Subject: Heavy robot arm for our catalogue

We build handling cells for foundries and engineering works and sell them from a catalogue. Our customers lift castings and loaded pallets that no robot in our range can carry. We want a floor-standing six-axis robot arm of our own, 150 a year. The controller cabinet exists and isn't part of this job.

The arm must carry 600 kg, tool included, and reach 2,942 mm from its slewing axis to the wrist centre. The load's centre of mass may lie 200 mm in front of the tool flange and 250 mm off its axis. It should slew at least 130 degrees to each side. In short moves we need 70 degrees a second on every axis and 140 at the tool flange; lifts with the full load may be slower. It should return to a taught point within 0.5 mm.

Our tools fit the ISO 9409-1-200-11-M12 flange. The cell's floor plate takes M20 anchors and a foot of at most 900 mm square. The robot may weigh 3,500 kg. The cabinet gives 200 V three-phase, and the cell can spare 7 kW averaged over a cycle. The robot as a whole needs IP30, but the wrist works in sand, dust and coolant spray. If the slew runs away with a full load, it must be stopped mechanically, and only cheap parts may suffer.

We are iron founders and machinists. Our foundry can't pour sound sections much over 60 mm, and two fitters with a hoist put each robot together.

It should cost us no more than €50,000 to make, without the cabinet. Please tell us what you can't meet.

---

**What 600 kg does at nearly three metres**

The load weighs 600 × 9.81 = 5,890 N. Its centre of mass lies 300 + 200 mm ahead of the bend axis, if I put the flange 300 mm from it, and 250 mm to the side: 559 mm away. Bend and roll must therefore hold 5,890 × 0.559 = 3,290 N m, and the flange's twist 5,890 × 0.25 = 1,470 N m.

I choose a shoulder 400 mm ahead of the slewing axis, a lower arm of 1,050 mm, and a forearm 1,605 mm long that runs 250 mm above the elbow. With the lower arm 61° forward the reach is 400 + 1,050 sin 61° + √(1,605² + 250²) = 2,942.7 mm.

**Where the elbow's motor goes**

The plain layout has a motor in the elbow. The shoulder then holds the load at its full distance, 5,890 × (0.918 + 1.624 + 0.559) = 18 kN m, and carries the elbow's drive as well. I use a parallelogram instead. The elbow's motor sits on the turret, opposite the shoulder's, and turns a 500 mm lever; a link passes that motion to a 500 mm tail on the upper arm. The lower arm now feels the load only as a weight at the elbow, 5,890 × 0.918 = 5.4 kN m.

The upper arm's axis, U, still sees 5,890 × (1.624 + 0.559) = 12.9 kN m from the load. Through a 248:1 reducer at 80% that takes 65 N m from the motor, and the 7 kW motor gives 44.6. The next size up of motor and reducer would solve it, but the cost aim speaks against that. A counterweight on the back of the lever costs iron, which we pour ourselves. About 790 kg at about 1.18 m gives 9.1 kN m. I size it so that U works nearly as hard empty as loaded: I estimate 7.3 kN m one way and 6.4 the other, against 44.6 × 248 × 0.8 = 8.8 kN m. The reducer, rated 7,000 N m at 15 rpm, bears about 9,200 at the 6 rpm this means.

The lower arm's axis, L, lifts load, upper arm and wrist, about 1,200 kg: 1,200 × 9.81 × 0.918 = 10.8 kN m, and about 11.6 with the arm's own weight. That would need 58 N m from the same motor. Iron on a tail of the lower arm could balance it too, but even 1 m out 5 kN m takes another 510 kg, more than the mass allowance has left. A nitrogen cylinder does it in little room. Its 76 mm bore and 45 mm rod at 150 bar pull with 2,946 mm² × 15 MPa = 44 kN, on a 120 mm crank whose lever is 113 mm with the arm right forward. That takes 5.0 kN m and leaves 6.6 for the motor. With the arm right back the crank lies below the shaft, and the pull helps again. So L and U have the same type of motor and reducer, and we buy 300 of each a year.

**Slewing round a bundle of cables**

Twelve motor leads must pass the slewing axis, so its middle stays open: a fixed tube of 90 mm bore inside a hollow reducer. The motor stands beside it. A pinion straight on the centre gear would put the motor 171 mm out, inside the turret's drum; an idler moves it to 351 mm. The train is 96/18 × 33.14 = 177:1. The motor's 35 N m gives 4.9 kN m at 80%, so the reducer's 3.9 sets the rating.

A crossed-roller ring, 500 × 710 mm, carries the turret alone. The load tilts it with 5,890 × 3.50 = 21 kN m, and the arm adds an estimated 10. On the 786 mm foot, six of the twelve anchors then pull about 7 kN each, before the robot's own weight helps.

One degree past ±150° a striker on the turret meets mild steel cups. They should fold at about 160 kN over 75 mm, which takes 12 kJ. I estimate that the arm at its full 82°/s and full reach brings up to 11; a runaway can bring more. The cups are turned from bar and held by one screw each. The base that holds them is of ductile iron, so that the blow shouldn't crack it.

**A wrist without motors**

Three 14 kg motors at the wrist would stand in sand and spray, and add 42 × 9.81 × 1.6 = 660 N m to U. Behind the elbow they help to balance the arm instead. Spur pairs turn three shafts, one inside the other, and nothing electrical lies beyond the elbow.

With 13 N m motors and 80% efficiency, roll (356:1) and bend (367:1) have 3,700 N m against 3,290 from the load and about 130 from the wrist itself. Twist (173:1) has a reducer rated 1,700 N m against 1,470. Mitre gears carry bend and twist round the corner; twist passes through two spur gears in the far arm of the swinging body. Lip seals, O-rings and liquid gasket close the wrist.

**Iron, and what the foundry asks**

At 150 a year, patterns for the links pay, and cored castings save the welding and straightening that fabricated boxes would need. Arms, turret and base are sand-cast in ductile iron, most of them round cores and with holes by which they are clamped for milling. The counterweight can't be solid, because its section is far over 60 mm. It is a grey iron shell round one core, filled with steel shot in resin.

The gear case behind the elbow is of cast aluminium. Gears are hobbed from 16MnCr5, case-hardened and ground. Pins and shafts are of 42CrMo4; sheet parts are laser-cut. We buy motors with brakes and absolute encoders, cycloidal reducers, bearings, mitre gears and the cylinder.

**Cables, building and service**

Leads enter through three sockets at the back of the base and rise through the tube. The wrist's loom lies in a wide half turn beside the shoulder, like a clock spring, then runs up inside the lower arm.

The fitters equip the turret from below and lower it on the pedestal. Lower arm and lever go in together, then the balancer and both drives. The wrist is built on the bench and bolted to the forearm, and the shafts slide in from behind. The upper arm is hoisted on and pinned; the counterweight follows, and then the electrical parts. Reamed 8 mm holes on each axis take a gauge pin for setting its encoder. Every motor comes off from outside, but the slewing reducer can be changed only with the turret lifted.

**Check against the brief**

- Load of 600 kg at the stated offset: the wrist holds it at rest, roll's motor giving 3,420 / 356 = 9.6 of its 13 N m. Lifting takes 12.0 at a guessed 80%, to be measured. The tilting load on its reducers' bearings is to be confirmed with their maker. U and L rest on estimated masses, to be tested. The arms' fatigue strength is still to be calculated.
- Reach: met, 2,942 mm.
- Slew: met, 150° each way; the longer stop cups asked for below must leave 130.
- Speed: top speeds met, 82°/s on the three main axes, 80 on roll and bend, 162 at the flange. Full-load lifts are slowed to the motors' curve. Slewing the full load at full reach takes about 94° to touch 70°/s and stop, at 9.8 kN m; shorter moves need a stronger drive.
- Return within 0.5 mm: to be tested.
- Tool flange: met, eleven M12 and one 12 H7 hole on 200 mm.
- Foot: met, 786 mm square. The connector box with its sockets overhangs it by 165 mm at the back.
- Mass: probably met. The design figure is 3,050 kg; my estimate of about 3,170 leaves 330 for cables, grease and heavy castings; to be weighed.
- 200 V: met. 7 kW average: to be tested on a real cycle.
- IP30, and spray at the wrist: to be tested. The swinging body's seal, type A, needs a dust lip first.
- Runaway slew: not met yet. A margin of 12 kJ against 11 is thin, and a motor out of control would more than use it up. It can reach 3,000 rpm, which is 102°/s at the turret and 11 × (102/82)² = 17 kJ. If it still pushes at its peak, 88 N m × 177 × 0.8 = 12.5 kN m adds 2.4 kJ while the cups fold, 19.4 in all. Longer cups let it push for longer: its 12.5 kN m is 32 kN at the cups' radius of 388 mm, so at 160 kN they must fold over 17 / (160 − 32) = 0.133 m and take 21.3 kJ. Before release the slewing cups must be made longer, and wider so that they fold and don't buckle, with a post and striker to suit and room under the turret's gauge-pin lug, which passes 6 mm above them, until they take all this with a margin, and samples crushed to prove it; this may cost most of the 20° of slew we have to spare. The reducer would also bear 12.5 kN m against its 9.8 peak; its maker must allow this, or a torque limiter be added. The model still has the 12 kJ cups, without these changes.
- Sections near 60 mm: not met in the turret, whose brackets are solid and about 75 mm thick at their feet; their cores must reach lower. The wrist's swinging body, about 70 mm thick beside its lower mitre gears, needs a deeper core too.
- €50,000: not costed. The shared drives, our own castings, the shot filling and the hobbed spur trains serve it.

Three points stay open. Hard cycles bring U's RMS torque to about 8.3 kN m of its 8.8; the controller must slow them if the motor runs hot. The counterweight's filling must be weighed in, since a light one loads U further. And roll disturbs bend and twist through the nested shafts, and bend disturbs twist through its spur gears, so the controller must correct for both.

design.py (build123d, millimetres) builds the pieces and their assembly, and ends with product, the parts list, where each made piece names the folder of its shop programs. Its other words: bodies: what moves as one, the first standing still; joins: how the copies of a body hold; joints: a tree, each at 0 in the pose drawn; loops: pins that close a linkage; couples: gears, screws, belts and cables; cables: drawn only; order: each copy with the way it comes from, and how far; show: about six seconds of the product at work; stands: false if it is held, hung or bolted down; mounted: what a wall, door or bench holds; yearly: how many are made in a year; spec: the ratings, loads, sizes and flows of such a product; drives: what moves each axis; tools: tool points with their payload. Part 1 of 5:

FILE: design.py
"""Six-axis parallel-link floor robot: 600 kg payload, 2,942 reach, counterweighted upper arm."""

import math
from collections import namedtuple
from functools import cache

from build123d import *


FORE, AFT, FAR, NEAR, UP, DOWN = (Vector(v) for v in ((1, 0, 0), (-1, 0, 0), (0, 1, 0), (0, -1, 0), (0, 0, 1), (0, 0, -1)))
SIDES = (NEAR, FAR)
ORIGIN = Vector(0, 0, 0)


# ---------------------------------------------------------------- patterns and machined features

def plane(point, way):
    """The plane through a point that looks along way."""
    way = Vector(way)
    return Plane(Vector(point), FAR if abs(way.Y) < 1e-6 and abs(way.X) > 1e-6 else FORE - way * way.X, way)


def at(point, way=UP, turn=0):
    """The place of a round piece: its z axis along way, turned about it."""
    return plane(point, way).location * Rot(0, 0, turn)


def polar(radius, angle):
    return radius * math.cos(math.radians(angle)), radius * math.sin(math.radians(angle))


def spaced(count, start=0):
    return [start + 360 * k / count for k in range(count)]


def grouped(groups, count, step, start=0):
    """Angles of bolts that stand in evenly spaced groups."""
    return [a + step * (k - (count - 1) / 2) for a in spaced(groups, start) for k in range(count)]


def ring(centre, way, circle, angles):
    return [plane(centre, way).from_local_coords((*polar(circle / 2, a), 0)) for a in angles]


def moved(points, way, distance):
    return [Vector(p) + Vector(way) * distance for p in points]


def shifted(points, by):
    return [(x + by[0], y + by[1]) for x, y in points]


def sleeve(inside, outside, start, end):
    return [(inside / 2, start), (outside / 2, start), (outside / 2, end), (inside / 2, end)]


def mirrored(half):
    """A whole outline from the half of it that has positive first coordinates."""
    return [*half, *((-p[0], *p[1:]) for p in reversed(half))]


Cut = namedtuple("Cut", "kind way points d depth inner through pitch ground")


def feature(kind):
    """A machined feature. points: its mouths; way: out of the metal; inner: the opening in a face or floor; ground: to size, in line with the others on its axis."""
    def cut(way, points, d, depth=0, inner=0, through=False, pitch=None, ground=False):
        points = points if isinstance(points, list) else [points]
        return Cut(kind, Vector(way), [Vector(p) for p in points], d, depth, inner, through, pitch, ground)
    return cut


# facing: a flat of diameter d, or (length, width); seat: a close bore with a lead-in, H7 for a bearing; bore: a clearance bore;
# spigot: a round stub; sunk: a countersunk screw hole; clamp, head: a hole by which the casting is screwed to the machine table, and its counterbore
facing, seat, bore, spigot, drilled, tapped, reamed, sunk, clamp, head = map(feature, ("face", "seat", "bore", "spigot", "drill", "tap", "ream", "sunk", "clamp", "head"))
# blind_seat: a reamed hole with a flat floor; groove: for a circlip, in a spigot of diameter inner
blind_seat, groove = feature("blind"), feature("groove")

CLEAR = {3: 3.4, 4: 4.5, 5: 5.5, 6: 6.6, 8: 9, 10: 11, 12: 13.5, 16: 17.5, 20: 22}
COUNTERBORE = {10: 18, 12: 20, 16: 26}
PITCH = {3: 0.5, 4: 0.7, 5: 0.8, 6: 1, 8: 1.25, 10: 1.5, 12: 1.75, 16: 2, 20: 2.5, 24: 3}
SUNK_HEAD = 2.24  # ISO 10642 head, in diameters
LEAD_IN, EDGE_BREAK = 0.8, 0.5
CLAMP_D = 9  # clamping holes
SLIP, JOURNAL = 0.05, 0.02  # off a shaft that slides in; on one that takes a bearing
END_FLOAT, SHIM = 0.5, 0.5  # behind a floating bearing; the middle of a set of shims
DOWEL_D, DOWEL_LENGTH, TAPER_PLUG_THREAD = 10, 24, 11
CLOSE_PLAY = 0.06  # in the ground pilots of the slewing ring
ZERO_D = 8  # each axis has holes that line up at one known angle, where a gauge pin sets its encoder
SEAL_CONE = (2.5, 7)  # DIN 3760 lead-in of a shaft that enters its seal against the lip: rise, length


def clamping(way, points, depth, sunk_d=0):
    """Clamping holes; in a face that is milled, the screws' heads are sunk."""
    return [clamp(way, points, CLAMP_D, depth, through=True), *([head(way, points, sunk_d, 6)] if sunk_d else [])]


def pilot(way, points, d, depth, **more):
    """The H7 seat for a motor's or reducer's h7 spigot."""
    return seat(way, points, d, depth, ground=True, **more)


def dowel_holes(way, points):
    return reamed(way, points, DOWEL_D, DOWEL_LENGTH / 2 + 1)


def nipple_holes(way, points, depth, thread=8, d=5):
    """M10x1 for a DIN 71412 nipple or a DIN 906 plug, and the grease way behind it."""
    return [tapped(way, points, 10, thread, pitch=1), drilled(way, points, d, depth, through=True)]


def outlet_holes(way, points, depth):
    """The way by which old grease leaves, shut by a DIN 906 plug."""
    return nipple_holes(way, points, depth, TAPER_PLUG_THREAD, 8)


def zero_holes(way, points, depth, through=False):
    return reamed(way, points, ZERO_D, depth, through=through)


def radial(angle):
    """A direction in the side view, counted from forward toward up."""
    x, z = polar(1, angle)
    return Vector(x, 0, z)


def plug_holes(way, points, depth=18, through=False):
    return tapped(way, points, 20, depth, through=through, pitch=1.5)


# ---------------------------------------------------------------- axes

SHOULDER = Vector(400, 0, 900)
LOWER_ARM, ELBOW_RISE, FOREARM, FLANGE_REACH, LEVER_ARM = 1050, 250, 1605, 300, 500
LEAN, DIP = 36, 28
LEVER_KINK = 20  # from the counterweight's seat normal up to the link pivot

WORLD = Location()
LOWER = Pos(SHOULDER) * Rot(0, -LEAN, 0)
LEVER = Pos(SHOULDER) * Rot(0, DIP - LEVER_KINK, 0)
LEVER_PIVOT = Vector(-polar(LEVER_ARM, LEVER_KINK)[0], 0, polar(LEVER_ARM, LEVER_KINK)[1])
ARM_TOP, TAIL_PIVOT, TUBE = Vector(0, 0, LOWER_ARM), Vector(-LEVER_ARM, 0, 0), Vector(0, 0, ELBOW_RISE)
UPPER = Pos((LOWER * Pos(ARM_TOP)).position) * Rot(0, DIP, 0)
LINK = Pos((LEVER * Pos(LEVER_PIVOT)).position) * Rot(0, -LEAN, 0)
DRIVE = UPPER * at(TUBE, FORE)  # z along the forearm, from the elbow
WRIST = UPPER * Pos(TUBE + FORE * FOREARM)
SWING = Pos(WRIST.position)

# ---------------------------------------------------------------- bought drives inside

# Heights count from the output face. out, body, flange, pilot, tail: diameters; bolts, and vents for grease through the carrier: size, circle, angles;
# rated: N m at 15 rpm, which rises with the 0.3th power as the speed falls; peak: N m in starts and stops
Reducer = namedtuple("Reducer", "out body flange pilot tail nose flange_from flange_to case_end length centre case_bolts out_bolts vents head_seat o_rings ratio rated peak kg")
S_REDUCER = Reducer(380, 430, 485, 410, 380, 8, 92, 124, 135, 135, 172, (12, 456, spaced(24, 6)), (16, 320, spaced(18)), (12, 320, [150]), None, (260, 355), 33.14, 3900, 9800, 135)
ARM_REDUCER = Reducer(310, 353, 395, 353, 310, 6, 60, 95, 112, 140, 62, (12, 374, spaced(24, 7.5)), (16, 260, grouped(3, 6, 15)), (20, 260, spaced(3, 60)), 116, (180, 295), 248, 7000, 17500, 95)
R_REDUCER = Reducer(200, 255, 295, 250, 200, 10, 57, 97, 120, 137, 72, (10, 276, spaced(16, 11.25)), (12, 168, grouped(3, 5, 18)), (12, 168, spaced(3, 60)), 110, (185,), 81, 3700, 9300, 46)
B_REDUCER = Reducer(220, 255, 295, 236, 200, 8, 52, 82, 108, 130, 42, (10, 276, spaced(16)), (12, 148, grouped(3, 5, 18)), (12, 104, spaced(3, 60)), 92, (165,), 141, 3700, 9300, 44)
T_REDUCER = Reducer(180, 252, 252, 206, 180, 4, 4, 38, 72, 76, 32, (10, 224, spaced(16, 11.25)), (12, 152, spaced(12, 15)), (10, 0, [0]), None, (115,), 83, 1700, 4250, 22)

# elbow: height and reach of the angled kind
Plug = namedtuple("Plug", "thread pitch reach d length elbow")
MAIN_PLUG, POWER_PLUG, ENCODER_PLUG = Plug(48, 1.5, 12, 58, 74, (48, 52)), Plug(28, 1.5, 10, 38, 62, (38, 40)), Plug(14, 1, 6, 20, 36, (17, 20))
# square: flange; plate: its thickness; corner: the stack's; stack, brake, length: where the three parts of the housing end; key: width, height over the axis
Motor = namedtuple("Motor", "square plate corner pilot circle bolt shaft shaft_length key stack brake brake_d length cap_d o_ring plug kg")
S_MOTOR = Motor(180, 18, 20, 114.3, 200, 12, 35, 79, (10, 20.5), 190, 250, 160, 305, 105, 122, MAIN_PLUG, 30)
ARM_MOTOR = Motor(180, 18, 66, 114.3, 200, 12, 35, 79, (10, 20.5), 215, 275, 168, 328, 176, 122, MAIN_PLUG, 38)
WRIST_MOTOR = Motor(130, 12, 12, 110, 145, 8, 24, 50, (8, 15), 134, 158, 118, 180, 84, 116, POWER_PLUG, 14)
MOTOR_BOLTS, MOTOR_COLLAR, SOCKET_BACK = spaced(4, 45), 10, 32
O_RING_CORD, O_RING_GROOVE = 3, (4, 2.4)

# bore, outside, width, kg
BEARINGS = {
    "Centre gear bearing": ("ball bearing 61824", 120, 150, 16, 0.51), "Idler bearing": ("ball bearing 6205", 25, 52, 15, 0.13),
    "S pinion bearing": ("ball bearing 6012", 60, 95, 18, 0.42), "Hub bearing": ("sealed spherical roller bearing 24020-2RS, with grease groove", 100, 150, 50, 3.15),
    "Eye bearing": ("sealed spherical roller bearing BS2-2208-2RS, with grease groove", 40, 80, 28, 0.57),
    "Trunnion bearing": ("needle roller bearing NA4910-RS, with inner ring", 50, 72, 23, 0.31), "R pinion bearing": ("ball bearing 61908", 40, 62, 12, 0.12),
    "R wheel bearing": ("ball bearing 6014", 70, 110, 20, 0.6), "B wheel bearing": ("sealed ball bearing 61909-2RS", 45, 68, 12, 0.14),
    "T wheel bearing": ("sealed ball bearing 61906-2RS", 30, 47, 9, 0.05), "End bearing": ("ball bearing 6006", 30, 55, 13, 0.12),
    "Neck bearing": ("angular contact ball bearing 7010-B, 40 degrees, matched for light preload", 50, 80, 16, 0.25), "Cross bearing": ("single-row tapered bearing 32004", 20, 42, 15, 0.1),
    "Swing bearing": ("ball bearing 61820", 100, 125, 13, 0.31),
    "Elbow bearing": ("single-row tapered bearing 30214 P5", 70, 125, 26.25, 1.25), "Link bearing": ("single-row tapered bearing 32010 P5", 50, 80, 20, 0.37)}
SEALS = {"Tube seal": (100, 120, 10), "Elbow seal": (80, 100, 10), "Link seal": (60, 80, 8), "R shaft seal": (70, 90, 10), "Swing seal": (100, 120, 12)}
SEALING_CAPS, SEALING_CAP_T = {"Idler cap": 47}, 7

# ---------------------------------------------------------------- gears

Gear = namedtuple("Gear", "module teeth z0 z1")
BACKLASH = 0.2
S_PINION, IDLER, CENTRE_GEAR = Gear(3, 18, 363, 402), Gear(3, 60, 365, 400), Gear(3, 96, 365, 400)
R_PINION, B_PINION, T_PINION = Gear(2.5, 20, -393, -361), Gear(2.5, 30, -431, -404), Gear(2.5, 35, -466, -439)
R_WHEEL, B_WHEEL, T_WHEEL = Gear(2.5, 88, -392, -362), Gear(2.5, 78, -430, -405), Gear(2.5, 73, -465, -440)
CROSS_GEAR = Gear(2.5, 58, 112, 132)
Mitre = namedtuple("Mitre", "module teeth front back")  # front and back faces from the apex
B_MITRE, T_MITRE = Mitre(4, 22, 35.5, 52), Mitre(3, 20, 22, 33.5)
B_STUB, B_KEY = 25, (8, 15.5)


def tip(gear):
    return gear.module * (gear.teeth / 2 + 1)


def centres(a, b):
    return a.module * (a.teeth + b.teeth) / 2


def meshed(driver, turn, line, follower):
    """The turn of a gear that stands in the direction line from a turned one, with their teeth in mesh."""
    return line + 180 + 180 / follower.teeth - (turn - line) * driver.teeth / follower.teeth


# ---------------------------------------------------------------- base

CLIP_WIDTH, CLIP_BAND, CLIP_LINER = 15, 1, 1.8  # P-clips of the harness


def clip_leg(bundle):
    """From the middle of a P-clip to its screw; the legs are long enough for washer and key to pass the loop."""
    return bundle / 2 + 12


FOOT, FOOT_T, BASE_TOP, PEDESTAL_PILOT, PEDESTAL_PLAY = 393, 45, 160, 600, 0.4
FOOT_QUARTER = [(345, 200, 120), (FOOT, 350, 40), (FOOT, FOOT, 18), (285, FOOT, 40), (215, 352, 40), (70, FOOT, 300)]
FOOT_OUTLINE = mirrored([*((x, -y, corner) for x, y, corner in FOOT_QUARTER[::-1]), *FOOT_QUARTER])
FEET, FOOT_PAD = [Vector(x, y, 0) for x in (-325, 325) for y in (-325, 325)], 200  # the underside is relieved between them
BASE_DRUM = [(0, 0), (362, 0), (362, 60, 6), (352, 68, 6), (348, BASE_TOP), (0, BASE_TOP)]
BASE_ROOM = [(0, -1), (300, -1), (300, 20, 8), (326, 35, 12), (326, 105, 12), (295, 120, 8), (295, BASE_TOP + 1), (0, BASE_TOP + 1)]
BOX_BACK, BOX_HALF, BOX_WALL, BOX_TOP, POST_TOP = -540, 135, 25, 305, 372
BOX_OUTLINE = [(BOX_BACK, 20, 9), (-300, 20, 9), (-300, 152, 9), (-366, 152, 9), (-366, 215, 14), (-435, 225, 14), (-440, BOX_TOP, 14), (BOX_BACK, BOX_TOP, 9)]
BOX_ROOM = [(BOX_BACK - 20, 46, 9), (-300, 46, 9), (-300, 112, 9), (-385, 135, 20), (-390, 195, 12), (-458, 205, 12), (-460, 279, 12), (BOX_BACK - 20, 279, 9)]
ANCHORS = [(sx * x, sy * y, FOOT_T) for sx in (1, -1) for sy in (1, -1) for x, y in ((360, 360), (308, 360), (340, 312))]  # for M20 anchor bolts
PEDESTAL_BOLTS = ring(UP * BASE_TOP, UP, 646, spaced(36, 5))
PANEL = Vector(BOX_BACK, 0, 162)
PANEL_SIZE, PANEL_T = (262, 276), 6
PANEL_BOLTS = [(y, z) for y in (-121, 0, 121) for z in (-129, 0, 129) if y or z]
SOCKETS, SOCKET_CUT, SOCKET_BOLTS = [(y, 22) for y in (-70, 0, 70)], (35, 112), [(y, z) for y in (-16, 16) for z in (-65, 65)]  # size 24B
SOCKET_DEPTH = 22
BOARD_AT, BOARD_SIZE, BOARD_CORNER, BOARD_T, STANDOFF = (-35, -85), (110, 44), 2, 1.6, 10
BOARD_HOLES = [(x, y) for x in (-50, 50) for y in (-17, 17)]
BATTERY_PADS, ENCODER_PADS = [(40, -1.25), (40, 1.25)], (0, -14)
BATTERY_AT, BATTERY_SIZE, BATTERY_HOLES = (65, -85), (48, 34, 18), [(-30, 0), (30, 0)]
PANEL_CUTS = [tapped(UP, [(*p, PANEL_T) for socket in SOCKETS for p in shifted(SOCKET_BOLTS, socket)], 4, PANEL_T, through=True),
              tapped(UP, [(*p, PANEL_T) for p in shifted(BOARD_HOLES, BOARD_AT) + shifted(BATTERY_HOLES, BATTERY_AT)], 3, PANEL_T, through=True)]
SENSOR_ARM = Pos(-492, -102, POST_TOP) * Rot(0, 0, -32)
SENSOR_AT, SENSOR_HOLES = Pos(120, 0, 0) * Rot(0, 0, -35), [(-8, 0), (8, 0)]  # on its arm; it looks at the S axis, under the motor's boss
SENSOR_ARM_SIZE, SENSOR_ARM_BOLTS, SENSOR_BOLTS = (150, 26, 10), [(0, 0), (30, 0)], [tuple((SENSOR_AT * Pos(*p)).position)[:2] for p in SENSOR_HOLES]
SENSOR_ARM_CUTS = [drilled(UP, [(*p, SENSOR_ARM_SIZE[2]) for p in holes], CLEAR[d], SENSOR_ARM_SIZE[2], through=True) for d, holes in ((6, SENSOR_ARM_BOLTS), (4, SENSOR_BOLTS))]
SENSOR_SIZE, SENSOR_LENS, GLAND = (36, 20, 46), (12, 37), Vector(-521, -98, BOX_TOP)  # lens: diameter, depth under the arm
# One degree past each end of S and L stands a mild steel cup, which folds up under about 160 kN and is then renewed.
# S, with the rated load at full reach and full speed, brings up to 11 kJ, and its cups take 12 in 75 mm; L brings 3.1 kJ, and its cups take 4 in 25 mm
S_RANGE, L_RANGE, OVERRUN, PAD_T = 150, (-55, 61), 1, 15
CUP_D, CUP_WALL, CUP_FLOOR, S_CUP, L_CUP = 40, 4, 6, 116, 46
CUP_CUTS = [drilled(DOWN, ORIGIN, CLEAR[8], CUP_FLOOR, through=True)]
# A striker on the turret's rim meets the cups on the two flanks of a post
S_STOP_R, S_STOP_Z, S_STRIKER_HALF, S_POST_FRONT, S_POST_BACK, S_POST_TOP, S_ZERO = 388, 290, 6, -369, -445, 310, -380
S_STOP_LEAN = 180 - S_RANGE - OVERRUN - S_STRIKER_HALF
S_STOPS = [(Vector(*polar(1, way * (90 - S_STOP_LEAN))), (Rot(0, 0, -way * S_STOP_LEAN) * Pos(-S_STOP_R, -way * S_CUP, S_STOP_Z)).position) for way in (-1, 1)]
S_POST = [(x, way * (S_STOPS[1][1].Y + (S_STOPS[1][1].X - x) * math.tan(math.radians(S_STOP_LEAN))))
          for way, x in ((1, S_POST_FRONT), (1, S_POST_BACK), (-1, S_POST_BACK), (-1, S_POST_FRONT))]
BLOCK_SEATS = ring(UP * 150, UP, 750, (-27, 27))  # M20 for the stop blocks of a cell that wants a narrower range
S_INLET, UNION_LENGTH = Vector(-470, BOX_HALF, 80), 22  # a hose leads from here to the underside of the S reducer
NAME_PLATE, NAME_PLATE_SIZE, NAME_PLATE_T, NAME_PLATE_BOLTS = Vector(-486, -BOX_HALF, 246), (96, 44), 1, [(-42, 0), (42, 0)]
EARTH_BOSS = Vector(-464, -45, 250)  # left bare of paint
LUG_HOLE, LUG_B, LUG_T, LUG_L, LUG_TUBE, LUG_INNER, LUG_BARREL = 6.4, 12, 2, 30, 7.5, 5.5, 11  # its terminal: hole, width and thickness of the palm; length; outside, bore and length of the tube
BASE_CUTS = [
    *clamping(DOWN, [(x, y, 0) for x in (-250, 250) for y in (-345, 345)], FOOT_T, 20),
    facing(DOWN, FEET, FOOT_PAD + 4),
    facing(UP, UP * BASE_TOP, 698, inner=580), seat(UP, UP * BASE_TOP, PEDESTAL_PILOT, 14, inner=580),
    tapped(UP, PEDESTAL_BOLTS, 12, 24),
    bore(UP, ANCHORS, 42, 2), drilled(UP, ANCHORS, 23, FOOT_T, through=True),
    reamed(UP, [(0, y, FOOT_T) for y in (-377, 377)], 16, FOOT_T, through=True),
    tapped(AFT, [PANEL + Vector(0, y, z) for y, z in PANEL_BOLTS], 6, 15), tapped(AFT, EARTH_BOSS, 6, 16),
    *(tapped(way, p, 8, 16) for way, p in S_STOPS), zero_holes(UP, (S_ZERO, 0, S_POST_TOP), 16), facing(UP, BLOCK_SEATS, 44), tapped(UP, BLOCK_SEATS, 20, 40),
    tapped(FAR, S_INLET, 10, BOX_WALL, through=True, pitch=1), tapped(NEAR, [NAME_PLATE + Vector(x, 0, z) for x, z in NAME_PLATE_BOLTS], 3, 8),
    tapped(UP, [(SENSOR_ARM * Pos(*p)).position for p in SENSOR_ARM_BOLTS], 6, 14), tapped(UP, GLAND, 12, 26, through=True, pitch=1.5)]

PEDESTAL_FLOOR, S_OUTPUT, PEDESTAL_FLANGE, RING_SEAT, DECK = 118, 148, 176, 222, 272
RING_BORE, RING_RACE, RING_OD, RING_STEP = 500, 610, 710, 4
RING_SHIM, RING_SHIM_D = 1, 598  # picked at assembly, so that slewing ring and reducer sit down together
RING_INNER_BOLTS, RING_OUTER_CIRCLE = ring(UP * S_OUTPUT, UP, 554, spaced(24)), 668
TUBE_D, TUBE_BORE, TUBE_TOP, TUBE_PRESS = 100, 90, 448, 0.08
PEDESTAL_PROFILE = [(0, PEDESTAL_FLOOR), (256, PEDESTAL_FLOOR), (258, S_OUTPUT), ((PEDESTAL_PILOT - PEDESTAL_PLAY) / 2, S_OUTPUT), ((PEDESTAL_PILOT - PEDESTAL_PLAY) / 2, BASE_TOP), (345, BASE_TOP),
                    (345, PEDESTAL_FLANGE), (302, PEDESTAL_FLANGE), (300, RING_SEAT - RING_SHIM), ((RING_BORE - CLOSE_PLAY) / 2, RING_SEAT - RING_SHIM), ((RING_BORE - CLOSE_PLAY) / 2, RING_SEAT + 6), (240, RING_SEAT + 6),
                    (238, S_OUTPUT + 4, 8), (0, S_OUTPUT + 4)]
S_OUT_BOLTS = ring(UP * PEDESTAL_FLOOR, UP, *S_REDUCER.out_bolts[1:])
S_VENT = ring(UP * PEDESTAL_FLOOR, UP, *S_REDUCER.vents[1:])[0]
PEDESTAL_PLUGS = ring(UP * (S_OUTPUT + 4), UP, 420, spaced(4, 45))  # the clamping holes are plugged, for grease stands over them
TRUNK_D, TRUNK_CLIP = 70, Vector(-240, 0, PEDESTAL_FLOOR)
PEDESTAL_CUTS = [
    *clamping(DOWN, moved(PEDESTAL_PLUGS, DOWN, S_OUTPUT + 4 - PEDESTAL_FLOOR), 34, 20), tapped(UP, PEDESTAL_PLUGS, 10, TAPER_PLUG_THREAD, pitch=1),
    tapped(DOWN, TRUNK_CLIP + FAR * clip_leg(TRUNK_D), 6, 15),
    facing(DOWN, UP * PEDESTAL_FLOOR, 516), facing(DOWN, UP * S_OUTPUT, 604, inner=516),
    spigot(DOWN, UP * S_OUTPUT, PEDESTAL_PILOT - PEDESTAL_PLAY, BASE_TOP - S_OUTPUT, inner=692),
    facing(UP, UP * PEDESTAL_FLANGE, 692, inner=604), spigot(UP, UP * (RING_SEAT + 6), RING_BORE - CLOSE_PLAY, 6 + RING_SHIM, inner=602, ground=True),
    seat(UP, UP * (S_OUTPUT + 4), S_REDUCER.out, 4, inner=TUBE_BORE, ground=True), seat(UP, UP * S_OUTPUT, TUBE_D, S_OUTPUT - PEDESTAL_FLOOR, through=True, ground=True),
    drilled(UP, moved(PEDESTAL_BOLTS, UP, PEDESTAL_FLANGE - BASE_TOP), CLEAR[12], PEDESTAL_FLANGE - BASE_TOP, through=True),
    drilled(DOWN, RING_INNER_BOLTS, CLEAR[16], RING_SEAT - RING_SHIM - S_OUTPUT, through=True),
    drilled(DOWN, S_OUT_BOLTS, CLEAR[16], S_OUTPUT - PEDESTAL_FLOOR, through=True), *nipple_holes(DOWN, S_VENT, S_OUTPUT - PEDESTAL_FLOOR, 10)]
CABLE_TUBE = [(TUBE_BORE / 2, PEDESTAL_FLOOR), ((TUBE_D + TUBE_PRESS) / 2, PEDESTAL_FLOOR), ((TUBE_D + TUBE_PRESS) / 2, S_OUTPUT), (TUBE_D / 2 + 3, S_OUTPUT), (TUBE_D / 2 + 3, S_OUTPUT + 8),
              (TUBE_D / 2, S_OUTPUT + 8), (TUBE_D / 2, TUBE_TOP - SEAL_CONE[1]), (TUBE_D / 2 - SEAL_CONE[0], TUBE_TOP), (TUBE_BORE / 2, TUBE_TOP)]
MOUTH_BORE, MOUTH_D, MOUTH_HEAD, MOUTH_SHANK = 86, 108, 10, 14  # bell-mouthed bushes in both ends of the tube

# ---------------------------------------------------------------- turret

RIM_TOP, CEILING, ROOF, TUB_TOP, S_MOTOR_SEAT, S_BEARING_SEAT, S_INPUT_TOP = 305, 410, 440, 560, 570, 455, 345
S_LINE = -99  # direction of idler and motor from the axis
IDLER_AT = Vector(*polar(centres(CENTRE_GEAR, IDLER), S_LINE))
S_MOTOR_AT = Vector(*polar(centres(CENTRE_GEAR, IDLER) + centres(IDLER, S_PINION), S_LINE))
RIM_R, RIM_FOOT, IDLER_FLOOR, IDLER_HOUSING_R = RING_OD / 2 + 7, DECK - 4, 314, 114  # the rim's lip centres the slewing ring, and the idler's pocket has a floor
TURRET_DRUM = [(0, RIM_FOOT), (RIM_R, RIM_FOOT), (RIM_R, RIM_TOP, -3), (314, RIM_TOP, -3), (308, 326, -5), (262, 332, 25), (240, 420, 120), (238, TUB_TOP, 8), (0, TUB_TOP)]
GEAR_ROOM = [(0, RIM_FOOT - 1), (198, RIM_FOOT - 1), (198, 312), (224, 324, -8), (216, CEILING, -16), (0, CEILING)]
MOTOR_BOSS = [(0, 345), (44, 345, -7), (48, 400, 20), (78, 440, 30), (88, S_MOTOR_SEAT - 10), (0, S_MOTOR_SEAT - 10)]
CHEEK_IN, CHEEK_OUT, CHEEK_R, ARM_OUTPUT = 210, 335, 222, 200
CHEEK_TOP, TABLE_FEET = SHOULDER.Z + CHEEK_R, [(110, 0, 835), (620, 0, 950)]
BEAM_OUTLINE = [(204, 660, 20), (204, 505, 30), (237, 473, 30), (371, 473, 25), (405, 545, 60), (405, 660, 20)]  # across the middle
BEAM_ROOM = [(226, 640, 15), (226, 497, 25), (357, 495, 20), (384, 550, 40), (384, 640, 15)]
LEG_OUTLINE = [(204, 860, 12), (204, 600, 12), (405, 600, 12), (412, 690, 60), (470, 760, 12), (400, 860, 12)]
HORN = [(310, [(-10, 303), (210, 215), (165, 160), (-10, 235)]), (400, [(62, 305), (268, 250), (215, 150), (50, 215)]),
        (490, [(128, 316), (350, 322), (320, 190), (110, 195)]), (620, [(208, 322), (380, 326), (380, 225), (208, 235)])]
HORN_CORE = [(392, [(95, 262), (215, 232), (205, 212), (90, 240)]), (490, [(156, 290), (316, 294), (298, 218), (146, 222)]), (560, [(205, 292), (330, 296), (325, 238), (200, 240)])]
LEG_CORE = [(230, 625), (378, 625), (375, 672), (300, 700), (230, 765)]
TUB_ROOM = [(0, ROOF), (212, ROOF, -16), (212, TUB_TOP - 24, -12), (130, TUB_TOP - 20, -5), (124, 600), (0, 600)]
HARNESS_WALL = [(48, 800, 12), (48, 640, 12), (110, 540, 40), (230, 540, 12), (230, 800, 12)]
FAR_WEB = [(-70, 440, 12), (-70, 640, 30), (10, 720, 30), (220, 720, 12), (220, 440, 12)]
HARNESS_AT, HARNESS_SIZE, HARNESS_T, HARNESS_WINDOW = Vector(122, -300, 712), (148, 136), 3, (108, 96)
GUARD_T = 2
HARNESS_BOLTS = [(x, z) for x in (-64, 64) for z in (-58, 58)]
HARNESS_EXIT, HARNESS_HOLE, BEAM_WALL = Vector(298, 0, 606), 68, (CHEEK_OUT - 30, CHEEK_OUT - 16)
FAR_WEB_IN, BEAM_TOP = 196, 660
# The near leg bears L and the balancer, and spreads into the cross beam by a haunch: y, z
HAUNCH = [(-230, 590), (-110, 590), (-110, 636), (-206, 712), (-230, 712)]
LOOM_D, LOOM_CLIP, LEADS_D, LEADS_CLIP = 35, Vector(290, 124, BEAM_TOP), 56, Vector(170, 0, 520)  # the wrist's leads, and those of S, L and U
S_STRIKER = [(*polar(r, way * angle), corner) for way in (1, -1) for r, angle, corner in ((350, 10, 0), (365, S_STRIKER_HALF, 4), (S_STOP_R + 26, S_STRIKER_HALF, 4))[::way]]
S_DOG, S_DOG_TOP = [(-390, 316), (-390, 368), (-368, 368), (-300, 402), (-225, 402), (-225, 300), (-338, 300), (-346, 316)], 368
# Two lugs on the lower arm's hub meet the cups on a block on the cross beam
L_STOP_TURN, L_STOP_HALF, L_STOP_R, L_STOP_Y = 17, 25, 203, -103
L_STOP = Pos(SHOULDER) * Rot(0, L_STOP_TURN, 0)
L_STOP_BLOCK = [(-L_STOP_HALF, -182), (L_STOP_HALF, -182), (L_STOP_HALF, -256), (-66, -282), (-L_STOP_HALF, -234)]
L_STOPS = [(radial(90 - 90 * way - L_STOP_TURN), (L_STOP * Pos(way * L_STOP_HALF, L_STOP_Y, -L_STOP_R)).position) for way in (1, -1)]
L_LUG = [(L_STOP_HALF + L_CUP, -150), (L_STOP_HALF + L_CUP, -224), (100, -212), (150, -82)]  # as it stands on its cup
L_LUG_T, L_LUGS = 46, [(way, Rot(0, L_STOP_TURN - limit - way * OVERRUN, 0)) for way, limit in zip((-1, 1), L_RANGE)]
L_ZERO = Vector(-30, -200, 232)  # on the lower arm
# For four DIN 580 M24 eyes of 1,800 kg each, under a spreader frame. With the lower arm 14 forward and the upper arm 58 down, the centre of mass lies between them
LIFT_LUGS, LIFT_PADS = [(115, y, 877) for y in (-303, 303)], [(537, y, CHEEK_TOP) for y in (-238, 238)]
TRUNNION, BLOCK_SEAT, BLOCK_IN, BLOCK_T, BLOCK_R, BLOCK_BOLT, BLOCK_HEAD = Vector(-165, -157, 920), 770, 58, 32, 72, 57, 5
POST = [(330, -225, -95, -190, -75), (470, -240, -90, -225, -70), (600, -262, -85, -250, -66), (BLOCK_SEAT, -258, -85, -250, -66)]  # z, x0, x1, y0, y1
BLOCK_BOLTS = [Vector(TRUNNION.X + x, TRUNNION.Y + y * (BLOCK_IN + BLOCK_T / 2), BLOCK_SEAT) for y in (-1, 1) for x in (-BLOCK_BOLT, BLOCK_BOLT)]
BLOCK_DOWELS = [Vector(TRUNNION.X, TRUNNION.Y + y * (BLOCK_IN + BLOCK_T / 2), BLOCK_SEAT) for y in (-1, 1)]
LEVER_STOP, S_NIPPLE, S_OUTLET = Vector(-246, 0, 490), Vector(0, 262, 375), Vector(262, 0, 375)
RING_OUTER_BOLTS = ring(UP * DECK, UP, RING_OUTER_CIRCLE, spaced(30, 6))
UNDER_IDLER = [p for p in RING_OUTER_BOLTS if (p - UP * DECK - IDLER_AT).length < IDLER_HOUSING_R + 6]  # these are blind
S_CASE_BOLTS = ring(UP * DECK, UP, S_REDUCER.case_bolts[1], [a for a in S_REDUCER.case_bolts[2] if a != S_LINE % 360])  # one gives way to the idler's screw
IDLER_CEILING, IDLER_SEAT = CEILING - 4, CEILING + 16
CHEEK_FLOOR = ARM_OUTPUT + ARM_REDUCER.flange_from
TURRET_CUTS = [
    *clamping(DOWN, ring(UP * DECK, UP, 680, (96, 120, 144, 168, 192, 204)), RIM_TOP - DECK, 20),
    facing(DOWN, UP * RIM_FOOT, 2 * RIM_R + 2, inner=392), seat(DOWN, UP * RIM_FOOT, RING_OD, DECK - RIM_FOOT, inner=392, ground=True),
    seat(DOWN, UP * DECK, S_REDUCER.pilot, 12, inner=392, ground=True), seat(DOWN, IDLER_AT + UP * DECK, SEALING_CAPS["Idler cap"], IDLER_FLOOR - DECK + 1, through=True),
    seat(DOWN, UP * CEILING, BEARINGS["Centre gear bearing"][2], BEARINGS["Centre gear bearing"][3] + END_FLOAT, inner=110),
    blind_seat(DOWN, IDLER_AT + UP * IDLER_CEILING, 25, IDLER_SEAT - IDLER_CEILING), tapped(DOWN, IDLER_AT + UP * IDLER_SEAT, 10, 27),
    tapped(DOWN, [p for p in RING_OUTER_BOLTS if p not in UNDER_IDLER], 12, RIM_TOP - DECK, through=True), tapped(DOWN, UNDER_IDLER, 12, 27), tapped(DOWN, S_CASE_BOLTS, 12, 28),
    seat(UP, UP * ROOF, SEALS["Tube seal"][1], 14, through=True),
    facing(UP, S_MOTOR_AT + UP * S_MOTOR_SEAT, (156, 154)), pilot(UP, S_MOTOR_AT + UP * S_MOTOR_SEAT, S_MOTOR.pilot, 8, inner=84),
    seat(UP, S_MOTOR_AT + UP * (S_MOTOR_SEAT - 8), BEARINGS["S pinion bearing"][2], S_MOTOR_SEAT - 8 - S_BEARING_SEAT, inner=80, ground=True),
    tapped(UP, ring(S_MOTOR_AT + UP * S_MOTOR_SEAT, UP, S_MOTOR.circle, MOTOR_BOLTS), 12, 24, through=True),
    facing(UP, (-171, -158, BLOCK_SEAT), (176, 186)), tapped(UP, BLOCK_BOLTS, 16, 32), dowel_holes(UP, BLOCK_DOWELS),
    tapped(UP, LIFT_LUGS + LIFT_PADS, 24, 42), *(tapped(way, p, 8, 16) for way, p in L_STOPS),
    zero_holes(UP, (S_ZERO, 0, S_DOG_TOP), S_DOG_TOP - S_DOG[0][1], True), zero_holes(NEAR, (LOWER * Pos(L_ZERO.X, -236, L_ZERO.Z)).position, 24, True),
    *(cut for side in SIDES for cut in (
        *clamping(side, [(x, side.Y * 236, z) for x, z in ((150, 1064), (150, 1036), (150, 1008), (178, 1064), (178, 1036), (206, 1066))], 27),
        bore(side, SHOULDER + side * CHEEK_OUT, 400, CHEEK_OUT - CHEEK_FLOOR, inner=340),
        seat(side, SHOULDER + side * CHEEK_FLOOR, ARM_REDUCER.body, CHEEK_FLOOR - CHEEK_IN, through=True, ground=True),
        tapped(side, ring(SHOULDER + side * CHEEK_FLOOR, side, *ARM_REDUCER.case_bolts[1:]), 12, 28))),
    tapped(NEAR, [HARNESS_AT + Vector(x, 0, z) for x, z in HARNESS_BOLTS], 6, 14), tapped(UP, [LOOM_CLIP + FAR * clip_leg(LOOM_D), LEADS_CLIP + NEAR * clip_leg(LEADS_D)], 6, 15),
    tapped(AFT, LEVER_STOP, 8, 16), *nipple_holes(FAR, S_NIPPLE, 68), plug_holes(FORE, S_OUTLET), drilled(FORE, S_OUTLET, 10, 68, through=True)]

CENTRE_BOLTS, CENTRE_BORE_R, CENTRE_HUB_R = ring(UP * CENTRE_GEAR.z1, UP, 148, spaced(8)), TUBE_D / 2 + 4, S_REDUCER.centre / 2 - 1
CENTRE_JOURNAL_R, CENTRE_TOP = BEARINGS["Centre gear bearing"][1] / 2, CEILING + BEARINGS["Centre gear bearing"][3]
CENTRE_GEAR_PROFILE = [(CENTRE_BORE_R, S_INPUT_TOP - 4), (CENTRE_JOURNAL_R - SLIP, S_INPUT_TOP - 4), (CENTRE_JOURNAL_R - SLIP, S_INPUT_TOP), (CENTRE_HUB_R, S_INPUT_TOP), (CENTRE_HUB_R, CENTRE_GEAR.z0),
                       (tip(CENTRE_GEAR), CENTRE_GEAR.z0), (tip(CENTRE_GEAR), CENTRE_GEAR.z1), (CENTRE_JOURNAL_R + 4, CENTRE_GEAR.z1), (CENTRE_JOURNAL_R + 4, CEILING), (CENTRE_JOURNAL_R, CEILING),
                       (CENTRE_JOURNAL_R, CENTRE_TOP), (CENTRE_BORE_R, CENTRE_TOP)]
CENTRE_GEAR_CUTS = [drilled(UP, CENTRE_BOLTS, CLEAR[8], CENTRE_GEAR.z1 - S_INPUT_TOP, through=True)]
IDLER_GAP, RIB_PLAY = (IDLER.z0 + 15, IDLER.z1 - 15), 0.1  # between two bearings, a spacer takes the screw's pull and the rib has play
IDLER_PROFILE = [(26, IDLER.z0), (tip(IDLER), IDLER.z0), (tip(IDLER), IDLER.z1), (26, IDLER.z1), (26, IDLER_GAP[1] - RIB_PLAY), (23, IDLER_GAP[1] - RIB_PLAY), (23, IDLER_GAP[0]), (26, IDLER_GAP[0])]
IDLER_SPACER = [(12.55, IDLER_GAP[0]), (16, IDLER_GAP[0]), (16, IDLER_GAP[1]), (12.55, IDLER_GAP[1])]
# The idler's pin stands in the ceiling and in a support in the pocket's floor; one screw clamps support, bearings and pin
IDLER_PIN_R, IDLER_SOCKET, SUPPORT_R, SUPPORT_FOOT = (BEARINGS["Idler bearing"][1] - JOURNAL) / 2, IDLER.z0 - 16, (SEALING_CAPS["Idler cap"] - JOURNAL) / 2, DECK + 18
IDLER_PIN = [(CLEAR[10] / 2, IDLER_SOCKET + 1), (IDLER_PIN_R, IDLER_SOCKET + 1), (IDLER_PIN_R, IDLER.z1), (16, IDLER.z1), (16, IDLER.z1 + 3), (IDLER_PIN_R, IDLER.z1 + 3),
             (IDLER_PIN_R, IDLER_SEAT), (CLEAR[10] / 2, IDLER_SEAT)]
IDLER_SUPPORT = [(0, SUPPORT_FOOT), (SUPPORT_R, SUPPORT_FOOT), (SUPPORT_R, IDLER_FLOOR + 6), (20, IDLER_FLOOR + 12), (20, IDLER.z0 - 6), (16, IDLER.z0 - 2), (16, IDLER.z0),
                 (IDLER_PIN_R + JOURNAL / 2, IDLER.z0), (IDLER_PIN_R + JOURNAL / 2, IDLER_SOCKET), (0, IDLER_SOCKET)]
SUPPORT_CUTS = [drilled(DOWN, UP * SUPPORT_FOOT, CLEAR[10], IDLER_SOCKET - SUPPORT_FOOT, through=True)]
S_PINION_TOP, S_PINION_BORE = S_MOTOR_SEAT - MOTOR_COLLAR, 80
S_PINION_NECK = (22.5, S_PINION.z1, S_PINION.z1 + 24)  # radius and ends of the hob's run-out
S_PINION_PROFILE = [(0, S_PINION.z0), (tip(S_PINION), S_PINION.z0), (tip(S_PINION), S_PINION.z1), S_PINION_NECK[:2], S_PINION_NECK[::2], (tip(S_PINION), S_PINION_NECK[2]),
                    (tip(S_PINION), S_BEARING_SEAT - 7), (34, S_BEARING_SEAT - 7), (34, S_BEARING_SEAT), (30 + JOURNAL / 2, S_BEARING_SEAT), (30 + JOURNAL / 2, S_BEARING_SEAT + 20),
                    (27.5, S_BEARING_SEAT + 20), (27.5, S_PINION_TOP),
                    (S_MOTOR.shaft / 2, S_PINION_TOP), (S_MOTOR.shaft / 2, S_PINION_TOP - S_PINION_BORE), (0, S_PINION_TOP - S_PINION_BORE)]
S_PINION_KEYWAY = (S_PINION_TOP - 50, S_PINION_TOP)
S_PINION_CUTS = [tapped(AFT, (-27.5, 0, S_PINION_TOP - 25), 8, 11, through=True)]

# The motor plates count from the reducer's output face
PLATE_RIM, PLATE_TOP, PLATE_ROOM = 137, 162, 143
MOTOR_PLATE = [(0, ARM_REDUCER.flange_to), (196, ARM_REDUCER.flange_to), (196, PLATE_RIM), (175, PLATE_RIM), (173, 154, 8), (150, PLATE_TOP), (0, PLATE_TOP)]
PLATE_GREASE = ring(UP * PLATE_TOP, UP, 250, (90, 270))
MOTOR_PLATE_CUTS = [
    *clamping(DOWN, ring(UP * ARM_REDUCER.flange_to, UP, 374, spaced(4)), PLATE_RIM - ARM_REDUCER.flange_to, 13),
    facing(DOWN, UP * ARM_REDUCER.flange_to, 394, inner=340), pilot(DOWN, UP * ARM_REDUCER.flange_to, ARM_REDUCER.pilot, 18, inner=315),
    facing(UP, UP * PLATE_TOP, 302, inner=100), pilot(UP, UP * PLATE_TOP, ARM_MOTOR.pilot, PLATE_TOP - PLATE_ROOM, through=True),
    drilled(DOWN, ring(UP * ARM_REDUCER.flange_to, UP, *ARM_REDUCER.case_bolts[1:]), CLEAR[12], PLATE_RIM - ARM_REDUCER.flange_to, through=True),
    tapped(UP, ring(UP * PLATE_TOP, UP, ARM_MOTOR.circle, MOTOR_BOLTS), 12, PLATE_TOP - PLATE_ROOM, through=True),
    *nipple_holes(UP, PLATE_GREASE[0], PLATE_TOP - PLATE_ROOM), plug_holes(UP, PLATE_GREASE[1], PLATE_TOP - PLATE_ROOM, True)]

# ---------------------------------------------------------------- balancer

CRANK, CRANK_PIN_D, CRANK_SLOT, EYE_T, EYE_R, EYE_LENGTH = Vector(-120, TRUNNION.Y, 0), 40, 42, 32, 55, 125
EYE_BEARING, EYE_LIP, EYE_GREASE = BEARINGS["Eye bearing"][2:4], 72, radial(132)
CRANK_AT = (LOWER * Pos(CRANK)).position
BALANCER_SPAN = (CRANK_AT - TRUNNION).length
BALANCER = Pos(TRUNNION) * Rot(0, math.degrees(math.asin((TRUNNION.Z - CRANK_AT.Z) / BALANCER_SPAN)), 0)
HOUSING_BACK, HOUSING_NOSE, HOUSING_WALL, STUB_D, STUB_LENGTH, BARREL_D, ROD_D = -166, 293, 11, 50 + JOURNAL, 23, 86, 45
STUB_COLLAR, HOUSING_FLANK = 59, BLOCK_IN - 3
HOUSING_ROWS = [(HOUSING_BACK, -95, 155, 82), (-154, -104, 164, 90), (-2, -104, 166, 90), (2, -106, 170, 90), (60, -100, 170, 88), (HOUSING_NOSE, -35, 37, 35)]  # x, z0, z1, half width
CYLINDER_FLANGE, BARREL_FRONT, PISTON_AT, PISTON_T, PISTON_TRAVEL = 14, 170, -120, 30, (-40, 50)
GAS_ROOM_D, ROD_GUIDE = 72, 35  # the gas stands round the rod, between piston and guide
CYLINDER_BOLTS = ring(FORE * HOUSING_BACK, AFT, 112, spaced(6))
HOUSING_CUTS = [
    facing(AFT, FORE * HOUSING_BACK, 136, inner=76), seat(AFT, FORE * HOUSING_BACK, BARREL_D, 24, through=True), tapped(AFT, CYLINDER_BOLTS, 10, 24, through=True),
    *(cut for side in SIDES for cut in (
        *clamping(side, [(x, side.Y * 62, -72) for x in (-48, -20, 20, 48)], 62),
        spigot(side, side * (BLOCK_IN + STUB_LENGTH), STUB_D, STUB_LENGTH, inner=STUB_COLLAR + 2)))]
BLOCK_DROP = TRUNNION.Z - BLOCK_SEAT
BLOCK_CUTS = [  # y from the face that looks at the housing
    seat(NEAR, ORIGIN, BEARINGS["Trunnion bearing"][2], STUB_LENGTH + 1), tapped(FAR, FAR * BLOCK_T, 10, 8, through=True, pitch=1),
    facing(DOWN, (0, BLOCK_T / 2, -BLOCK_DROP), (2 * BLOCK_R + 2, BLOCK_T + 2)), dowel_holes(DOWN, (0, BLOCK_T / 2, -BLOCK_DROP)),
    bore(UP, [(side * x, BLOCK_T / 2, 62) for side in (-1, 1) for x in (BLOCK_BOLT, BLOCK_R - 6)], COUNTERBORE[16], 62 - BLOCK_HEAD),
    drilled(DOWN, [(x, BLOCK_T / 2, -BLOCK_DROP) for x in (-BLOCK_BOLT, BLOCK_BOLT)], CLEAR[16], BLOCK_DROP + BLOCK_HEAD, through=True)]
EYE_SHANK, ROD_NUT, ROD_STUD, ROD_FLATS = 46, 18, 34, (41, 20)  # a nut locks the rod's stud in the eye; flats: across, long
EYE_CUTS = [*(facing(side, side * EYE_T / 2 + FORE * (EYE_R - EYE_LENGTH) / 2, (EYE_R + EYE_LENGTH + 10, 2 * EYE_R + 4)) for side in SIDES),
            facing(AFT, AFT * EYE_LENGTH, (EYE_T + 8, EYE_SHANK + 2)), seat(NEAR, NEAR * EYE_T / 2, EYE_BEARING[0], (EYE_T + EYE_BEARING[1]) / 2, inner=EYE_LIP - 4),
            tapped(AFT, AFT * EYE_LENGTH, 20, 40), *nipple_holes(EYE_GREASE, EYE_GREASE * EYE_R, EYE_R - EYE_BEARING[0] / 2 + 1)]
# Two bronze washers leave the eye 0.2 a side, so that it can roll a quarter of a degree at most. They count from the eye's middle
GUIDE_D, GUIDE_HUB, GUIDE_PLAY, GUIDE_BACK = 90, 50, 0.2, 19
EYE_GUIDE = [(CRANK_PIN_D / 2 + SLIP, EYE_BEARING[1] / 2), (GUIDE_HUB / 2, EYE_BEARING[1] / 2), (GUIDE_HUB / 2, EYE_T / 2 + GUIDE_PLAY), (GUIDE_D / 2, EYE_T / 2 + GUIDE_PLAY),
             (GUIDE_D / 2, GUIDE_BACK), (CRANK_PIN_D / 2 + SLIP, GUIDE_BACK)]
# The pin goes in from the hub's inner face, where a washer clamps its head. A screw through it draws up a bush in the outer lug, and so clamps the washers
# and the bearing's inner ring against the pin's shoulder. With the arms wide open the pin is pulled by its bore, past the lever's barrel
HUB_END, CRANK_HEAD, CRANK_HEAD_T, CRANK_SHANK, CRANK_KEEPER, CRANK_SOCKET, BUSH_LENGTH, BUSH_PRESS = 70, 56, 4, 47, 36, 13, 23.5, 0.03
CRANK_SHOULDER, BUSH_MOUTH = (-CRANK.Y - HUB_END + way * GUIDE_BACK for way in (-1, 1))
CRANK_PIN_LENGTH = BUSH_MOUTH + CRANK_SOCKET - 0.5
CRANK_PIN = [(CLEAR[10] / 2, 0), (CRANK_HEAD / 2, 0), (CRANK_HEAD / 2, CRANK_HEAD_T), ((CRANK_SHANK - JOURNAL) / 2, CRANK_HEAD_T), ((CRANK_SHANK - JOURNAL) / 2, CRANK_SHOULDER),
             ((CRANK_PIN_D - JOURNAL) / 2, CRANK_SHOULDER), ((CRANK_PIN_D - JOURNAL) / 2, CRANK_PIN_LENGTH), (CLEAR[10] / 2, CRANK_PIN_LENGTH)]
CRANK_BUSH = [(0, CRANK_SOCKET), (CRANK_PIN_D / 2, CRANK_SOCKET), (CRANK_PIN_D / 2, 0), ((CRANK_SHANK + BUSH_PRESS) / 2, 0), ((CRANK_SHANK + BUSH_PRESS) / 2, BUSH_LENGTH), (0, BUSH_LENGTH)]
CRANK_BUSH_CUTS = [tapped(UP, UP * BUSH_LENGTH, 10, BUSH_LENGTH - CRANK_SOCKET, through=True)]

# ---------------------------------------------------------------- pivots: sizes across the arm count from its middle

Pivot = namedtuple("Pivot", "bearing seal middle eye fork_in fork_out cone cap_d cap_t bolt circle angles")
ELBOW = Pivot("Elbow bearing", "Elbow seal", 74, 105, 109, 160, 127, 176, 12, 8, 152, spaced(6, 30))
KNUCKLE = Pivot("Link bearing", "Link seal", 54, 22, 25, 56, 34, 134, 7, 6, 112, spaced(4, 45))
CAP_GREASE, PIN_PRESS = 22, 0.04


def pivot_sizes(pivot):
    """Pin, bearing outside and where the bearing ends."""
    _, pin, outside, width, _ = BEARINGS[pivot.bearing]
    return pin, outside, pivot.cone + width


def fork_cuts(pivot, centre):
    _, outside, _ = pivot_sizes(pivot)
    seal, cuts = SEALS[pivot.seal][1], []
    for side in SIDES:
        mouth = centre + side * pivot.fork_out
        cuts += [facing(side, mouth, pivot.cap_d + 2, inner=outside - 10), tapped(side, ring(mouth, side, pivot.circle, pivot.angles), pivot.bolt, 2 * pivot.bolt + 1)]
        if seal == outside:
            cuts += [seat(side, mouth, outside, pivot.fork_out - pivot.fork_in, through=True, ground=True)]
        else:
            cuts += [seat(side, mouth, outside, pivot.fork_out - pivot.cone + 3, inner=seal - 10), seat(side, centre + side * (pivot.cone - 3), seal, pivot.cone - 3 - pivot.fork_in, through=True)]
    return cuts


def pin_profile(pivot):
    """Chilled in dry ice, the middle slides into the eye until it meets the far spacer, and then grips. The thinner ends pass the eye freely and take the bearings' cones."""
    pin, _, end = pivot_sizes(pivot)
    half = [((pivot.middle + PIN_PRESS) / 2, pivot.eye), ((pin + JOURNAL) / 2, pivot.eye), ((pin + JOURNAL) / 2, end - 1), (0, end - 1)]
    return [*((r, -z) for r, z in half[::-1]), *half]


def pin_cuts(pivot):
    """Threads for a puller."""
    return [tapped(way, way * (pivot_sizes(pivot)[2] - 1), 16, 24) for way in (UP, DOWN)]


def spacer_profile(pivot):
    inside, outside = pivot_sizes(pivot)[0] / 2 + 0.1, SEALS[pivot.seal][0] / 2
    return [(inside, pivot.eye), (outside, pivot.eye), (outside, pivot.cone), (inside, pivot.cone)]


def cap_profile(pivot):
    _, outside, end = pivot_sizes(pivot)
    top, rim = pivot.fork_out + pivot.cap_t, outside / 2 - SLIP
    return [(0, pivot.fork_out), (rim - 4, pivot.fork_out), (rim - 4, end + SHIM), (rim, end + SHIM), (rim, pivot.fork_out), (pivot.cap_d / 2, pivot.fork_out),
            (pivot.cap_d / 2, top - 2), (pivot.cap_d / 2 - 2, top), (0, top)]

def cap_cuts(pivot):
    top = UP * (pivot.fork_out + pivot.cap_t)
    return [sunk(UP, ring(top, UP, pivot.circle, pivot.angles), pivot.bolt, pivot.cap_t, through=True), tapped(UP, top + FAR * CAP_GREASE, 10, pivot.cap_t, through=True, pitch=1)]


# ---------------------------------------------------------------- lower arm, lever, counterweight, link

HUB_R, HUB_FACE, BARREL_R, BARREL_ROOM, CROTCH = 175, 205, 94, 120, 860
# The hub bearing passes the link's pull, 83 kN at rest and up to 120 in a start, from the lever to the lower arm. It is pressed on the lever and floats in the arm, for each hub is located by its own reducer
_, HUB_BORE, HUB_SEAT, HUB_WIDTH, _ = BEARINGS["Hub bearing"]
HUB_GREASE, ARM_DRAIN, VENT_R = radial(135), radial(300), ARM_REDUCER.vents[1] / 2
HUB_NIPPLE, ARM_OUTLET, LEVER_OUTLET = HUB_GREASE * HUB_R + NEAR * (HUB_END + HUB_WIDTH / 2), ARM_DRAIN * HUB_R + NEAR * 183, AFT * HUB_R + FAR * 184
CRANK_MOUTH = Vector(CRANK.X, -HUB_END, 0)
CRANK_ROOM = [(-260, -200), (-65, -200), (-65, -90), (-58, -50), (-58, 50), (-65, 90), (-65, 200), (-260, 200)]
ARM_ROWS = [(40, -56, 160, -200, -76), (150, -58, 180, -192, 66), (270, -56, 180, -164, 138), (410, -46, 174, -148, 146), (560, -43, 172, -142, 142),
            (700, -45, 170, -139, 139), (810, -48, 154, -145, 145), (920, -54, 122, -156, 156), (LOWER_ARM, -66, 76, -157, 157)]  # z, x0, x1, y0, y1
# Under the fork the box's flanks thicken into the cheeks, and a wall closes it. The loom passes through a window with a flared mouth
CROTCH_UNDER, CROTCH_WINDOW, WINDOW_CORNER, WINDOW_FLARE = CROTCH - 30, (-35, 100, -40, 40), 30, 8
ARM_WALL, ARM_PAD, ARM_BOSS = 15, Vector(55, -176, 266), Vector(178, -190, 150)
ARM_ENTRY, ARM_ENTRY_WAY, ARM_HOLE = Vector(62, 92, 196), Vector(0, 1, -1).normalized(), 64  # of the wrist harness
ARM_GROMMET = ARM_ENTRY - ARM_ENTRY_WAY * 14
ARM_CLIP_ANGLE = 42
ARM_CLIP_WAY = radial(ARM_CLIP_ANGLE)
ARM_CLIP = ARM_CLIP_WAY * 188 + FAR * 96
ARM_LUG = [(-40, 880, 8), (-75, 902, 8), (-116, 983, 8), (-82, 1009, 8), (-40, 1000, 8)]
ARM_STOPS, ARM_STOP_WAY = [Vector(-99, y, 996) for y in (-134, 134)], Vector(-26, 0, 34).normalized()
LOWER_ARM_CUTS = [
    *clamping(NEAR, [(turn * Pos(way * 91, L_STOP_Y - L_LUG_T / 2, -180)).position for way, turn in L_LUGS], L_LUG_T),
    *(cut for side in SIDES for cut in clamping(side, (40, side.Y * 158, 925), 52)),
    facing(NEAR, NEAR * HUB_FACE, 2 * HUB_R + 2, inner=300), seat(NEAR, NEAR * HUB_FACE, ARM_REDUCER.out, HUB_FACE - ARM_OUTPUT, inner=125, ground=True),
    tapped(NEAR, ring(NEAR * ARM_OUTPUT, NEAR, *ARM_REDUCER.out_bolts[1:]), 16, 30),
    drilled(NEAR, ARM_DRAIN * VENT_R + NEAR * ARM_OUTPUT, 12, 22), *outlet_holes(ARM_DRAIN, ARM_OUTLET, HUB_R - VENT_R),
    facing(FAR, CRANK_MOUTH + AFT * 13, 80), bore(FAR, CRANK_MOUTH, CRANK_HEAD + 1, CRANK_HEAD_T), tapped(FAR, CRANK_MOUTH + AFT * CRANK_KEEPER, 10, 24),
    seat(FAR, CRANK_MOUTH + NEAR * CRANK_HEAD_T, CRANK_SHANK, 64, through=True, ground=True), seat(NEAR, Vector(CRANK.X, -ARM_OUTPUT, 0), CRANK_SHANK, 24, through=True, ground=True),
    seat(FAR, NEAR * HUB_END, HUB_SEAT, HUB_WIDTH + 2, inner=125), *nipple_holes(HUB_GREASE, HUB_NIPPLE, HUB_R - HUB_SEAT / 2 + 1, d=8),
    tapped(FAR, ARM_CLIP + ARM_CLIP_WAY * clip_leg(LOOM_D), 6, 15), zero_holes(NEAR, L_ZERO, 16),
    *fork_cuts(ELBOW, ARM_TOP), plug_holes(NEAR, ARM_PAD), plug_holes(NEAR, ARM_BOSS), tapped(ARM_STOP_WAY, ARM_STOPS, 8, 16)]

WEIGHT_SEAT, LEVER_FLANGE_T, LEVER_FLANGE = -885, 27, (100, 120, 350)  # half width, bottom, top
LEVER_STUB, STUB_END, CIRCLIP_GROOVE, CIRCLIP_T = HUB_BORE + JOURNAL, HUB_END + HUB_WIDTH + 9, (96.5, 3.15), 3  # DIN 471
LINK_ZERO = Vector(-14, -KNUCKLE.eye + 1, 92)  # in line with the lever's hole when the arms stand square
LEVER_ZERO = (Pos(LEVER_PIVOT) * Rot(0, LEVER_KINK, 0) * Pos(LINK_ZERO.X, 1 - KNUCKLE.fork_out, LINK_ZERO.Z)).position
LEVER_OUTLINE = [(-236, 102, 9), (-464, 250, 200), (-540, 292, 150), (-620, 304, 200), (-865, 312, 9), (-858, 65, 9), (-820, 28, 9), (-732, 140, 25), (-600, 160, 60), (-304, -46, 9)]
LEVER_ROOT = [(-300, 120, 9), (-205, 72, 60), (-60, 60, 9), (10, -105, 9), (-200, -95, 200), (-345, -10, 9)]
LEVER_SLOT = [(-290, 260, 9), (-290, 152, 9), (-378, 135, 20), (-410, -5, 9), (-560, 60, 9), (-690, 110, 9), (-722, 182, 20), (-760, 160, 30), (-825, 80, 12), (-838, 150, 20), (-838, 400, 9)]
LEVER_CORE = [(-410, 112), (-290, 95), (-200, 48), (-35, 35), (-35, -50), (-190, -68), (-325, 5), (-410, 62)]
WEIGHT_BOLTS = [Vector(WEIGHT_SEAT, y, z) for y in (-79, 79) for z in (150, 205, 260, 315)]
WEIGHT_GRIP, WEIGHT_LAND = LEVER_FLANGE_T + 2, (60, LEVER_FLANGE[0], 130, 335)  # a milled land under each row of screws: from y, to y, from z, to z
WEIGHT_DOWELS = [Vector(WEIGHT_SEAT, 0, z) for z in (150, 240)]
LINK_STOP, LINK_STOP_WAY = Vector(-857, 0, 377), radial(44)  # the link meets this pad if the arms fold too far
LINK_STOP_LUG = [(WEIGHT_SEAT + 4, 335), (WEIGHT_SEAT + 4, 388), *(tuple(LINK_STOP + radial(134) * along)[::2] for along in (24, -24)), (-860, 335)]
LEVER_CUTS = [
    *(cut for side in SIDES for cut in clamping(side, [(-690, side.Y * KNUCKLE.fork_out, 240), (-600, side.Y * KNUCKLE.fork_out, 220)], 32)),
    *clamping(FAR, [(-200, 44, z) for z in (-40, -10, 20)], 88), facing(FAR, FAR * HUB_FACE, 2 * HUB_R + 2, inner=300),
    seat(FAR, FAR * HUB_FACE, ARM_REDUCER.out, HUB_FACE - ARM_OUTPUT, inner=130, ground=True), tapped(FAR, ring(FAR * ARM_OUTPUT, FAR, *ARM_REDUCER.out_bolts[1:]), 16, 27),
    drilled(FAR, AFT * VENT_R + FAR * ARM_OUTPUT, 12, 20), *outlet_holes(AFT, LEVER_OUTLET, HUB_R - VENT_R),
    spigot(NEAR, NEAR * STUB_END, LEVER_STUB, STUB_END - HUB_END, inner=116), groove(NEAR, NEAR * (HUB_END + HUB_WIDTH + CIRCLIP_GROOVE[1]), *CIRCLIP_GROOVE, inner=LEVER_STUB),
    *fork_cuts(KNUCKLE, LEVER_PIVOT), zero_holes(NEAR, LEVER_ZERO, KNUCKLE.fork_out - 1 - KNUCKLE.fork_in, True),
    facing(AFT, (WEIGHT_SEAT, 0, 235), (202, 232)), drilled(AFT, WEIGHT_BOLTS, CLEAR[20], WEIGHT_GRIP, through=True), dowel_holes(AFT, WEIGHT_DOWELS),
    *(facing(FORE, Vector(WEIGHT_SEAT + WEIGHT_GRIP, 0, sum(WEIGHT_LAND[2:]) / 2) + side * sum(WEIGHT_LAND[:2]) / 2, (WEIGHT_LAND[1] - WEIGHT_LAND[0] + 2, WEIGHT_LAND[3] - WEIGHT_LAND[2] + 2)) for side in SIDES),
    tapped(LINK_STOP_WAY, LINK_STOP, 8, 16)]

WEIGHT_HALF, WEIGHT_CORE = 500, 86
